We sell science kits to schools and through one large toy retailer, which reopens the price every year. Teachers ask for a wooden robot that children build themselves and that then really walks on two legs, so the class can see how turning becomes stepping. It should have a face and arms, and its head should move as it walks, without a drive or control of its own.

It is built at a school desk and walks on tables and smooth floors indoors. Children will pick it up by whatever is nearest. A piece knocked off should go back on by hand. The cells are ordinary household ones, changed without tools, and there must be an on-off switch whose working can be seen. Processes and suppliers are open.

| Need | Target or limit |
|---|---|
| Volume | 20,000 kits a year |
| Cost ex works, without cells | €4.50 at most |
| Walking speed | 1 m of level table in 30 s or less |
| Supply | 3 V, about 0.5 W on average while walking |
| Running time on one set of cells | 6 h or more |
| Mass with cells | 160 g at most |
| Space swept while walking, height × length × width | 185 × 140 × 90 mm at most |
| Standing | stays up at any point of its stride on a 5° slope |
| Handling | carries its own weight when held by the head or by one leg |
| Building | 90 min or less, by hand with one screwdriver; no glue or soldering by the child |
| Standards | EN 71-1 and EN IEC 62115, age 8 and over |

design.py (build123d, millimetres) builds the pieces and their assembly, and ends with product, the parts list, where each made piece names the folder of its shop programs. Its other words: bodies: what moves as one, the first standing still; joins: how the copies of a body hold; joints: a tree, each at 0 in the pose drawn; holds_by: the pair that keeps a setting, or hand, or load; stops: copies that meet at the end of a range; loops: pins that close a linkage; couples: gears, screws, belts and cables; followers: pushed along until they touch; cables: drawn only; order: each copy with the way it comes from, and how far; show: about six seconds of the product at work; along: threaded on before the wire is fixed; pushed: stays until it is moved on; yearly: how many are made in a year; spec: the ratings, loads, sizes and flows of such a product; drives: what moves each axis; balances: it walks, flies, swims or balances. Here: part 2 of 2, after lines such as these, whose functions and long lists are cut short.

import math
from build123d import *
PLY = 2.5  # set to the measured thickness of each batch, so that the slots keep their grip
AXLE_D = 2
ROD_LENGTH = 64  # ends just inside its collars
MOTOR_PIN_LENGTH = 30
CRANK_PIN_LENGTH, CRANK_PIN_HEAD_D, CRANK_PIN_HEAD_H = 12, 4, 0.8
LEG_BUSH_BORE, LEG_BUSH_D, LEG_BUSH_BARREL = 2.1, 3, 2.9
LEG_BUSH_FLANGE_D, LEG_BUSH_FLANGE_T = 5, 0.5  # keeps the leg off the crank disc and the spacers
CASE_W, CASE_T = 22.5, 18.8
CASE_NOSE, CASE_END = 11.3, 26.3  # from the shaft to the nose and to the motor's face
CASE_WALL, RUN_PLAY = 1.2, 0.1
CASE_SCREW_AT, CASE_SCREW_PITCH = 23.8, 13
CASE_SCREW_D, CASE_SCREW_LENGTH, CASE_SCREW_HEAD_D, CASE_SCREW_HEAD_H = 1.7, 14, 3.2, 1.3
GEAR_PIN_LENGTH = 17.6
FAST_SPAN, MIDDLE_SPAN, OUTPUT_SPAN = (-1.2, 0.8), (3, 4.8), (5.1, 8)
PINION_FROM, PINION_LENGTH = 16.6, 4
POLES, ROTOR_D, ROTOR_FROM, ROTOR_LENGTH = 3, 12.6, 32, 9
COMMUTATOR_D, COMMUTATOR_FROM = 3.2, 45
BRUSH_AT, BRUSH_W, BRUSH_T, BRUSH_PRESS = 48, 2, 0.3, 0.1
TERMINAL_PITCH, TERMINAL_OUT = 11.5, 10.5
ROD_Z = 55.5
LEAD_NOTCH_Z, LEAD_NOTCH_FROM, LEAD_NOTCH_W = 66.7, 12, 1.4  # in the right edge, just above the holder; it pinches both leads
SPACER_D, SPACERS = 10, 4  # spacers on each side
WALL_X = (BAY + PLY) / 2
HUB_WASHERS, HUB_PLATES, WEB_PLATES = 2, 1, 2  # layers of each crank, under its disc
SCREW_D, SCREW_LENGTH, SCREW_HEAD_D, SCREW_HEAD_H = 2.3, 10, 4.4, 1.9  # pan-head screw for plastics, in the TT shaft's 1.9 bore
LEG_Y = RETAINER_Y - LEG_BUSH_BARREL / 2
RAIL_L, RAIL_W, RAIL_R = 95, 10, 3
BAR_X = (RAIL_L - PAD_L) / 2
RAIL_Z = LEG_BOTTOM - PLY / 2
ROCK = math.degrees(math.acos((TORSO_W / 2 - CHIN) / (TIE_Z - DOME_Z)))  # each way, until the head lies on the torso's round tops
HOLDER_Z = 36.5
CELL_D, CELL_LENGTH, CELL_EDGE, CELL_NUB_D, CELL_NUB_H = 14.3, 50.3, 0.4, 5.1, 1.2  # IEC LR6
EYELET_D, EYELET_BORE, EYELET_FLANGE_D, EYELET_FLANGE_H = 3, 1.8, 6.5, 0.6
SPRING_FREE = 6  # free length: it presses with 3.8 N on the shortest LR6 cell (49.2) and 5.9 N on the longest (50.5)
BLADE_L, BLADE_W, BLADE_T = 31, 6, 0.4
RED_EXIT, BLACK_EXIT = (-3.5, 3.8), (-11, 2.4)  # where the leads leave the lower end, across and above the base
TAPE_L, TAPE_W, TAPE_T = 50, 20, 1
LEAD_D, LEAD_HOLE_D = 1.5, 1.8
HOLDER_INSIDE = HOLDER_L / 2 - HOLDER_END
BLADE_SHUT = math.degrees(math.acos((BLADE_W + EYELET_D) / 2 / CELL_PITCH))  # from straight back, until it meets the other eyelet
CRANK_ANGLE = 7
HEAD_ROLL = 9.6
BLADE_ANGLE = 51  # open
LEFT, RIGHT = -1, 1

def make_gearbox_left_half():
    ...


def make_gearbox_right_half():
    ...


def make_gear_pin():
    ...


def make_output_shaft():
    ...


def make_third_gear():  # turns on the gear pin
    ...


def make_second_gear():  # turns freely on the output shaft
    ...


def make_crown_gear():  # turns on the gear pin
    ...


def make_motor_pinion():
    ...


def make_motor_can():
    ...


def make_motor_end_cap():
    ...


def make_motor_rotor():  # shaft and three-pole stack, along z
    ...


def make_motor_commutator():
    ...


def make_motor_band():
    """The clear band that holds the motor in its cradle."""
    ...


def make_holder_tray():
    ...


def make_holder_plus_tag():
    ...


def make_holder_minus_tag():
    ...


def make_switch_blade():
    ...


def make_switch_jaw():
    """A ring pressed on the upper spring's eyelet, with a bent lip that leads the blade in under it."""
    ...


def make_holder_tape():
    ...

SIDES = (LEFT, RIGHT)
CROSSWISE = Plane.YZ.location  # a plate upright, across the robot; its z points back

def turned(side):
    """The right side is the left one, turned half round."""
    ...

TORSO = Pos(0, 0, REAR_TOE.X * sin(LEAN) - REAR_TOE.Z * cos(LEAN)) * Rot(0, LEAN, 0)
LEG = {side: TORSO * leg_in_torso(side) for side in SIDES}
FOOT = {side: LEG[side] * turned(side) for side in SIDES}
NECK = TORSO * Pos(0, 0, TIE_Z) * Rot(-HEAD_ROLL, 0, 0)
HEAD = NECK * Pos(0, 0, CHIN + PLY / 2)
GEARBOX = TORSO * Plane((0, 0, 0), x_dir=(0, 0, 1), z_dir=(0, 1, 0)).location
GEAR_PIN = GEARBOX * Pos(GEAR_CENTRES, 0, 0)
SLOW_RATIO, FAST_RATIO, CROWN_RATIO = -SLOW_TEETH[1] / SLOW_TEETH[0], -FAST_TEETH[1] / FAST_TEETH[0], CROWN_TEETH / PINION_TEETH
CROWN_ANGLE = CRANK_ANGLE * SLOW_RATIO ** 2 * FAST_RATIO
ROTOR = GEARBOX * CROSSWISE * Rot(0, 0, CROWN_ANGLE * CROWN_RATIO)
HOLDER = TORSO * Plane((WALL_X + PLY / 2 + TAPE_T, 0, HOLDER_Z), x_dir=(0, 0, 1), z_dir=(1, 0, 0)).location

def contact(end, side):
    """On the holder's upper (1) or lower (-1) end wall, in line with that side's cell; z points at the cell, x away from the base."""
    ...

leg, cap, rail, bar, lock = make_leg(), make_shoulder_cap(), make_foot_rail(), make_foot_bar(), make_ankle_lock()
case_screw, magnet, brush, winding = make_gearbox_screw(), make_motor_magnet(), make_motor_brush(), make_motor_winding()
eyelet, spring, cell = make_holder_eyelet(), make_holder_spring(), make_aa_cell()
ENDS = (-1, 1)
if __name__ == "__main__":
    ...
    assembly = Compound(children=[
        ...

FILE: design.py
        *[FOOT[side] * Pos(0, 0, RAIL_Z) * CROSSWISE * lock for side in SIDES],  # Ankle lock
        *[FOOT[side] * Pos(end * BAR_X, RAIL_W / 2, RAIL_Z) * CROSSWISE * bar for side in SIDES for end in ENDS],  # Foot bar
        GEARBOX * make_gearbox_left_half(),  # Gearbox left half-1
        GEARBOX * make_gearbox_right_half(),  # Gearbox right half-1
        *[GEARBOX * Pos(CASE_SCREW_AT, end * CASE_SCREW_PITCH / 2, CASE_T / 2 - CASE_SCREW_HEAD_H - RUN_PLAY) * case_screw for end in ENDS],  # Gearbox screw
        GEAR_PIN * Pos(0, 0, -GEAR_PIN_LENGTH / 2) * make_gear_pin(),  # Gear pin-1
        GEARBOX * Rot(0, 0, CRANK_ANGLE) * make_output_shaft(),  # Output shaft-1
        GEAR_PIN * Rot(0, 0, CRANK_ANGLE * SLOW_RATIO) * make_third_gear(),  # Third gear-1
        GEARBOX * Rot(0, 0, CRANK_ANGLE * SLOW_RATIO ** 2) * make_second_gear(),  # Second gear-1
        GEAR_PIN * Rot(0, 0, CROWN_ANGLE) * make_crown_gear(),  # Crown gear-1
        ROTOR * Pos(0, 0, PINION_FROM) * make_motor_pinion(),  # Motor pinion-1
        ROTOR * make_motor_rotor(),  # Motor rotor-1
        *[ROTOR * Rot(0, 0, k * 360 / POLES) * winding for k in range(POLES)],  # Motor winding
        ROTOR * Pos(0, 0, COMMUTATOR_FROM) * make_motor_commutator(),  # Motor commutator-1
        GEARBOX * make_motor_can(),  # Motor can-1
        *[GEARBOX * Rot(turn, 0, 0) * magnet for turn in (0, 180)],  # Motor magnet
        GEARBOX * make_motor_end_cap(),  # Motor end cap-1
        *[GEARBOX * Pos(BRUSH_AT, 0, 0) * turned(side) * brush for side in SIDES],  # Motor brush
        GEARBOX * make_motor_band(),  # Motor band-1
        HOLDER * make_holder_tape(),  # Holder tape-1
        HOLDER * make_holder_tray(),  # Holder tray-1
        *[contact(side, side) * eyelet for side in SIDES],  # Holder eyelet
        *[contact(-side, side) * spring for side in SIDES],  # Holder spring
        contact(-1, LEFT) * make_holder_plus_tag(),  # Holder plus tag-1
        contact(-1, RIGHT) * make_holder_minus_tag(),  # Holder minus tag-1
        contact(1, RIGHT) * Rot(0, 0, BLADE_ANGLE) * make_switch_blade(),  # Switch blade-1
        contact(1, LEFT) * Pos(0, 0, BLADE_T) * Rot(0, 0, BLADE_SHUT - 90) * make_switch_jaw(),  # Switch jaw-1
        *[contact(side, side) * Pos(0, 0, BLADE_T + EYELET_FLANGE_H + CELL_LENGTH) * Rot(180, 0, 0) * cell for side in SIDES],  # AA cell
    ])


# ---------------------------------------------------------------- Product

def point(frame, x=0, y=0, z=0):
    return list((frame * Pos(x, y, z)).position)


def way(frame, x, y, z):
    return list(((frame * Pos(x, y, z)).position - frame.position).normalized())


def copies(name, *numbers):
    return [f"{name}-{n}" for n in numbers]


def put(names, direction=None, travel=0):
    return {"put": names, "from": direction, "travel": travel} if direction else {"put": names}


WOODEN = ["Torso plate", "Torso floor", "Top tie", "Tie gate", "Motor strap", "Rod carrier", "Rod spacer", "Neck", "Head floor", "Head top",
          "Head face", "Head back", "Head side", "Eye", "Eye peg", "Hub washer", "Crank hub plate", "Crank web plate", "Crank disc", "Crank key",
          "Leg", "Shoulder cap", "Foot rail", "Ankle lock", "Foot bar"]
GEAR_MOTOR = "TT gear motor with gearbox 1:48, 3-6 V, 90 rpm at 3 V, shaft on both sides"
GEAR_MOTOR_PARTS = {  # copies, material, finish, grams
    "Gearbox left half": (1, "abs", "#e6c51c plastic", 4.6), "Gearbox right half": (1, "abs", "#e6c51c plastic", 4.4),
    "Gearbox screw": (2, "steel", "zinc steel", 0.3), "Gear pin": (1, "steel", "zinc steel", 0.4),
    "Output shaft": (1, "acetal", "white plastic", 1.5), "Third gear": (1, "acetal", "white plastic", 0.6),
    "Second gear": (1, "acetal", "white plastic", 0.7), "Crown gear": (1, "acetal", "white plastic", 0.4),
    "Motor pinion": (1, "acetal", "white plastic", 0.1), "Motor rotor": (1, "steel", "zinc steel", 4.2),
    "Motor winding": (3, "copper", "copper", 0.5), "Motor commutator": (1, "copper", "copper", 0.1),
    "Motor can": (1, "steel", "zinc steel", 5.2), "Motor magnet": (2, "ferrite", "dark grey paint", 2.4),
    "Motor end cap": (1, "nylon", "black plastic", 0.7), "Motor brush": (2, "phosphor bronze", "copper", 0.1),
    "Motor band": (1, "pc", "clear", 0.4)}
CELL_HOLDER = f"battery holder 2 x AA with knife switch, 58 x 32 x 14, leads, 3 V 1 A, conical contacts of free length {SPRING_FREE}"
CELL_HOLDER_PARTS = {
    "Holder tray": (1, "polypropylene", "#e4e4e8 plastic", 5.2), "Holder eyelet": (2, "brass", "nickel", 0.3),
    "Holder spring": (2, "spring steel, nickel plated", "nickel", 0.4), "Holder plus tag": (1, "brass", "nickel", 0.15),
    "Holder minus tag": (1, "brass", "nickel", 0.1), "Switch blade": (1, "steel, nickel plated", "nickel", 0.6),
    "Switch jaw": (1, "steel, nickel plated", "nickel", 0.06)}
SPRINGY = ("Motor brush", "Motor band", "Holder spring")

DOWN, FRONT, BACK = way(TORSO, 0, 0, -1), way(TORSO, -1, 0, 0), way(TORSO, 1, 0, 0)
OUTWARD = {side: [0, side, 0] for side in SIDES}
NUMBER = {LEFT: 1, RIGHT: 2}
SIDE_NAME = {LEFT: "left", RIGHT: "right"}


def unit_pieces(bought, parts):
    return {name: {"bought": bought, "material": material, "finish": finish, "grams": grams, **({"flexible": True} if name in SPRINGY else {})}
            for name, (_, material, finish, grams) in parts.items()}


def unit_copies(parts):
    return [f"{name}-{n + 1}" for name, (count, *_) in parts.items() for n in range(count)]


def of_side(name, side, count=1):
    """The copies of a piece on one side of the robot, from the inside out."""
    return copies(name, *range((NUMBER[side] - 1) * count + 1, NUMBER[side] * count + 1))


def one(name, side):
    return f"{name}-{NUMBER[side]}"


def rod_collar(side):
    return f"Collar-{4 + NUMBER[side]}"


def crank_collar(side):
    return f"Collar-{6 + NUMBER[side]}"


def rod_bush(side):
    return one("Leg bush", side)


def crank_bush(side):
    return f"Leg bush-{2 + NUMBER[side]}"


def shaft_layers(side):
    return of_side("Hub washer", side, HUB_WASHERS) + of_side("Crank hub plate", side, HUB_PLATES)


def keyed_layers(side):
    return of_side("Crank hub plate", side, HUB_PLATES) + of_side("Crank web plate", side, WEB_PLATES) + [one("Crank disc", side)]


def crank_copies(side):
    return of_side("Hub washer", side, HUB_WASHERS) + keyed_layers(side) + of_side("Crank key", side, 2) + [one("Crank screw", side), one("Crank pin", side), crank_collar(side), crank_bush(side)]


def leg_copies(side):
    return [one(name, side) for name in ("Leg", "Shoulder cap", "Foot rail", "Ankle lock")] + of_side("Foot bar", side, 2)


def pressed(side):
    """The press fits of one side."""
    leg, rail, lock, strap = (one(name, side) for name in ("Leg", "Foot rail", "Ankle lock", "Motor strap"))
    pins = copies("Motor pin", 1, 2)
    return [
        *[(one(name, side), plate) for name in ("Motor strap", "Rod carrier") for plate in copies("Torso plate", 1, 2)],
        *[(pin, strap) for pin in pins], *zip(pins, of_side("Collar", side, 2)),
        ("Guide rod-1", one("Rod carrier", side)), ("Guide rod-1", rod_collar(side)),
        *[("Output shaft-1", layer) for layer in shaft_layers(side)],
        *[(key, layer) for key in of_side("Crank key", side, 2) for layer in keyed_layers(side)],
        (one("Crank pin", side), one("Crank disc", side)), (one("Crank pin", side), crank_collar(side)),
        (leg, one("Shoulder cap", side)), (leg, rail), (lock, leg), *[(bar, rail) for bar in of_side("Foot bar", side, 2)],
        (one("Eye peg", side), "Head face-1"), (one("Eye peg", side), one("Eye", side))]


def side_steps(side):
    """Crank, spacers and leg of one side."""
    out, inward, foot = OUTWARD[side], OUTWARD[-side], FOOT[side]
    crank_group, leg_group = (f"{SIDE_NAME[side]} {name}" for name in ("crank", "leg"))
    hub_plate, *outer_layers = keyed_layers(side)
    return [
        *[put([washer], out, 15) for washer in of_side("Hub washer", side, HUB_WASHERS)],
        {"group": crank_group, "steps": [  # pressed together with the keys' heads on the bench
            put([hub_plate]),
            put(of_side("Crank key", side, 2), inward, 15),
            *[put([layer], out, 15) for layer in outer_layers]]},
        put([f"@{crank_group}"], out, 15),
        put([one("Crank screw", side)], out, 20),
        *[put([spacer], out, 25) for spacer in of_side("Rod spacer", side, SPACERS)],
        put([rod_bush(side)], out, 15),
        {"group": leg_group, "steps": [
            put([one("Foot rail", side)]),
            put(of_side("Foot bar", side, 2), way(foot, 0, 1, 0), 15),
            put([one("Leg", side)], way(foot, 0, 0, 1), 15),
            put([one("Ankle lock", side)], out, 15),
            put([one("Shoulder cap", side)], way(foot, 0, 0, 1), 10),
            put([crank_bush(side)], inward, 10),
            put([one("Crank pin", side)], out, 15)]},
        put([f"@{leg_group}"], out, 70),  # the pin is pressed home against its bush, which leaves the leg its side play
        {"put": [crank_collar(side)], "path": [[0, -side * 7, 0], [side * 20, 0, 0]]},
        put([rod_collar(side)], out, 10)]


def lead(finish, route):
    return {"d": LEAD_D, "finish": finish, "through": [["torso", point(TORSO, *at), way(TORSO, *heading)] for at, heading in route]}


def tag_tip(lead_exit):
    """Where a lead starts, in the torso's frame."""
    return WALL_X + PLY / 2 + TAPE_T + lead_exit[1], -lead_exit[0], HOLDER_Z - HOLDER_INSIDE


def lead_notch(seat, face):
    """The notch's inner (0) or outer (1) seat, on the back plate's front (-1) or rear (1) face."""
    return WALL_X + face * PLY / 2, LEAD_NOTCH_FROM + (seat + 0.5) * LEAD_D, LEAD_NOTCH_Z


def motor_tab(end):
    """Where a lead ends, on the front (-1) or rear (1) tab."""
    return end * TERMINAL_PITCH / 2, TERMINAL_OUT - LEAD_D / 2, BRUSH_AT + BRUSH_W / 2


HEAD_WALLS = ["Head face-1", "Head back-1", "Head side-1", "Head side-2"]
HEAD_UP, HEAD_DOWN = way(HEAD, 0, 0, 1), way(HEAD, 0, 0, -1)
WALK_AXIS = [0, -1, 0]  # turning about it walks the robot forward

product = {
    "name": "Plywood walking robot toy kit",
    "yearly": 20000,
    "pieces": {
        **{name: {"folder": name.lower().replace(" ", "_"), "material": "plywood", "finish": "plywood"} for name in WOODEN},
        **unit_pieces(GEAR_MOTOR, GEAR_MOTOR_PARTS),
        **unit_pieces(CELL_HOLDER, CELL_HOLDER_PARTS),
        "Guide rod": {"bought": f"steel model axle {AXLE_D} x {ROD_LENGTH}, nickel plated", "material": "steel", "finish": "nickel", "grams": 1.6},
        "Motor pin": {"bought": f"ISO2338 {AXLE_D}x{MOTOR_PIN_LENGTH}"},
        "Crank pin": {"bought": f"flat-head steel pin {AXLE_D} x {CRANK_PIN_LENGTH}, zinc plated", "material": "steel", "finish": "zinc steel", "grams": 0.4},
        "Collar": {"bought": f"push-on axle sleeve for {AXLE_D} mm model axles", "material": "HDPE", "finish": "#f59a1e plastic", "grams": 0.05},
        "Leg bush": {"bought": f"nylon shoulder washer M2, {LEG_BUSH_BORE} x {LEG_BUSH_D} x {LEG_BUSH_BARREL}, flange {LEG_BUSH_FLANGE_D} x {LEG_BUSH_FLANGE_T}",
                     "material": "nylon", "finish": "white plastic", "grams": 0.02},
        "Crank screw": {"bought": f"TAPPING {SCREW_D}x{SCREW_LENGTH}", "finish": "blackened steel"},
        "Holder tape": {"bought": f"double-sided foam tape pad {TAPE_L} x {TAPE_W} x {TAPE_T}, adhesive for polypropylene", "material": "foam", "finish": "white foam", "grams": 0.1},
        "AA cell": {"bought": "CELL AA", "finish": "#e9a566 paint", "grams": 23}},
    "bodies": {
        "torso": ["Torso plate-1", "Torso plate-2"],
        "crank": ["Output shaft-1", *crank_copies(LEFT), *crank_copies(RIGHT)],
        "left leg": leg_copies(LEFT),
        "right leg": leg_copies(RIGHT),
        "head": ["Neck-1", "Head floor-1", "Head top-1", *HEAD_WALLS, *copies("Eye", 1, 2), *copies("Eye peg", 1, 2)],
        "blade": ["Switch blade-1"],
        "third gear": ["Third gear-1"],
        "second gear": ["Second gear-1"],
        "crown gear": ["Crown gear-1"],
        "rotor": ["Motor rotor-1", "Motor pinion-1", "Motor commutator-1", *copies("Motor winding", 1, 2, 3)]},
    "joins": [
        *[[a, b, "press"] for side in SIDES for a, b in pressed(side)],
        *[[plate, tie, "press"] for plate in copies("Torso plate", 1, 2) for tie in ("Torso floor-1", "Top tie-1")],
        ["Tie gate-1", "Top tie-1", "press"], ["Neck-1", "Head floor-1", "press"], ["Switch jaw-1", "Holder spring-1", "press"],
        *[[wall, lid, "press"] for wall in HEAD_WALLS for lid in ("Head floor-1", "Head top-1")],
        ["Holder tape-1", "Torso plate-2", "glue"], ["Holder tray-1", "Holder tape-1", "glue"],
        *[[cell, "Holder tray-1", "snap"] for cell in copies("AA cell", 1, 2)]],
    "joints": [
        {"name": "crank", "type": "hinge", "on": "torso", "moves": "crank", "at": point(TORSO), "axis": WALK_AXIS},
        *[{"name": f"{SIDE_NAME[side]} leg", "type": "hinge", "on": "crank", "moves": f"{SIDE_NAME[side]} leg", "at": point(LEG[side]), "axis": WALK_AXIS} for side in SIDES],
        {"name": "head rock", "type": "hinge", "on": "torso", "moves": "head", "at": point(NECK), "axis": BACK, "range": [HEAD_ROLL - ROCK, HEAD_ROLL + ROCK]},
        {"name": "switch", "type": "hinge", "on": "torso", "moves": "blade", "at": point(contact(1, RIGHT), z=BLADE_T / 2), "axis": DOWN,
         "range": [-BLADE_ANGLE, BLADE_SHUT - BLADE_ANGLE], "holds_by": ["Switch blade-1", "Holder eyelet-2"]},
        {"name": "third gear", "type": "hinge", "on": "torso", "moves": "third gear", "at": point(GEAR_PIN, z=MIDDLE_SPAN[1]), "axis": WALK_AXIS},
        {"name": "second gear", "type": "hinge", "on": "torso", "moves": "second gear", "at": point(GEARBOX), "axis": WALK_AXIS},
        {"name": "crown gear", "type": "hinge", "on": "torso", "moves": "crown gear", "at": point(GEAR_PIN, z=FAST_SPAN[0]), "axis": WALK_AXIS},
        {"name": "rotor", "type": "hinge", "on": "torso", "moves": "rotor", "at": point(GEARBOX, CASE_END), "axis": DOWN}],
    "stops": [
        {"joint": "switch", "at": BLADE_SHUT - BLADE_ANGLE, "between": ["Switch blade-1", "Holder spring-1"]},
        {"joint": "switch", "at": -BLADE_ANGLE, "between": ["Switch blade-1", "Holder tray-1"]},
        *[{"joint": "head rock", "at": HEAD_ROLL + side * ROCK, "between": ["Head floor-1", "Torso plate-2"]} for side in SIDES]],
    "loops": [{"between": [f"{SIDE_NAME[side]} leg", "torso"], "type": "slot", "at": point(TORSO, 0, side * LEG_Y, ROD_Z), "axis": WALK_AXIS, "along": way(LEG[side], 0, 0, 1)} for side in SIDES],
    "couples": [
        {"follows": "third gear", "drive": "crank", "ratio": SLOW_RATIO, "between": ["Third gear-1", "Output shaft-1"]},
        {"follows": "second gear", "drive": "third gear", "ratio": SLOW_RATIO, "between": ["Second gear-1", "Third gear-1"]},
        {"follows": "crown gear", "drive": "second gear", "ratio": FAST_RATIO, "between": ["Crown gear-1", "Second gear-1"]},
        {"follows": "rotor", "drive": "crown gear", "ratio": CROWN_RATIO, "between": ["Motor pinion-1", "Crown gear-1"]}],
    "followers": [{"joint": "head rock", "between": ["Head floor-1", "Shoulder cap-2", "Shoulder cap-1"], "pushed": True}],  # past upright it also falls on to the other cap by its weight
    "drives": [{"joint": "crank", "by": ["Motor can-1", "Motor rotor-1"], "rated": 0.015, "peak": 0.04, "speed": 540, "brake": False}],  # at 3 V; the speed is without load
    "balances": True,
    # One rail: 3 V from two AA cells in series, 0.15 A free, 0.25 A lifting the robot and 0.5 A stalled. There is no driver, brake, sensor or fuse.
    # The knife switch links the right cell's plus to the left cell's minus, and is the only stop.
    # Red runs from the left cell's plus to the motor's rear tab, black from the right cell's minus to its front tab.
    # Both climb the holder's side and are pinched in the back plate's notch, which takes any pull off the tabs and keeps them inboard of the shoulder cap.
    "cables": [
        lead("red pvc", [
            (tag_tip(RED_EXIT), (0, 0, -1)), ((20.5, 8.5, 3), (0.3, 1, 0)), ((21.5, 12.5, 3), (0.2, 1, 0)), ((22, 17.2, 8), (0, 0, 1)),
            ((22.5, 17.2, 30), (0, 0, 1)), ((24.5, 19, 54), (0, 0, 1)), ((23.5, 17.8, 63), (-0.3, -0.4, 1)), ((19, 13.8, LEAD_NOTCH_Z), (-1, -0.5, 0.1)),
            (lead_notch(0, 1), (-1, 0, 0)), (lead_notch(0, -1), (-1, 0, 0)), ((6, 10.5, 61), (-0.1, -0.2, -1)), (motor_tab(1), (0, 0, -1))]),
        lead("black pvc", [
            (tag_tip(BLACK_EXIT), (0, 0, -1)), ((17.5, 15.5, 2.8), (0, 1, 0)), ((18, 20, 7.5), (0, 0, 1)),
            ((18.5, 17, 24), (0, 0, 1)), ((19.5, 17.3, 60), (0, 0, 1)), ((18, 16.3, 65.7), (-0.7, -0.45, 0.55)),
            (lead_notch(1, 1), (-1, 0, 0)), (lead_notch(1, -1), (-1, 0, 0)), ((2, 11.5, 63), (-1, -0.3, -0.7)),
            ((-5, 10, 56), (-0.3, -0.1, -1)), (motor_tab(-1), (0, 0, -1))])],
    "order": [
        put(["Torso plate-2"]),
        {"group": "drive", "steps": [
            put(unit_copies(GEAR_MOTOR_PARTS)),
            *[put([one("Motor strap", side)], OUTWARD[side], 15) for side in SIDES],
            put(copies("Motor pin", 1, 2), OUTWARD[LEFT], 35),
            *[put(of_side("Collar", side, 2), OUTWARD[side], 10) for side in SIDES]]},
        put(["@drive"], FRONT, 15),
        put(["Holder tape-1"], BACK, 10),
        put(unit_copies(CELL_HOLDER_PARTS), BACK, 20),  # the maker has soldered its leads to the motor and tried the way it turns; they are now pushed into the notch
        {"group": "head", "steps": [  # the neck is pressed in up to its shoulders while it is free, with the head's top on the bench
            put(["Head floor-1"]),
            put(copies("Head side", 1, 2), HEAD_UP, 15),
            put(["Head back-1", "Head face-1"], HEAD_UP, 45),
            put(copies("Eye peg", 1, 2), FRONT, 10), put(copies("Eye", 1, 2), FRONT, 10),
            put(["Head top-1"], HEAD_UP, 10),
            put(["Neck-1"], HEAD_DOWN, 10),
            put(["Top tie-1"], OUTWARD[LEFT], 20),
            put(["Tie gate-1"], DOWN, 10)]},
        put(["@head"], FRONT, 40),  # pressed in by the tie's end
        put(copies("Rod carrier", 1, 2), FRONT, 15),
        put(["Torso plate-1"], FRONT, 15),
        put(["Torso floor-1"], DOWN, 10),
        put(["Guide rod-1"], OUTWARD[LEFT], 80),
        *side_steps(LEFT), *side_steps(RIGHT),
        put(copies("AA cell", 1, 2), BACK, 25)],
    "show": [
        {"move": {"switch": BLADE_SHUT - BLADE_ANGLE}, "seconds": 0.7},
        {"move": {"crank": 1080}, "seconds": 4.6, "steady": True},
        {"move": {"switch": 0}, "seconds": 0.7}],
    "spec": {"grams": 125, "volts": 3, "watts": 0.5, "use": "toy"},
}
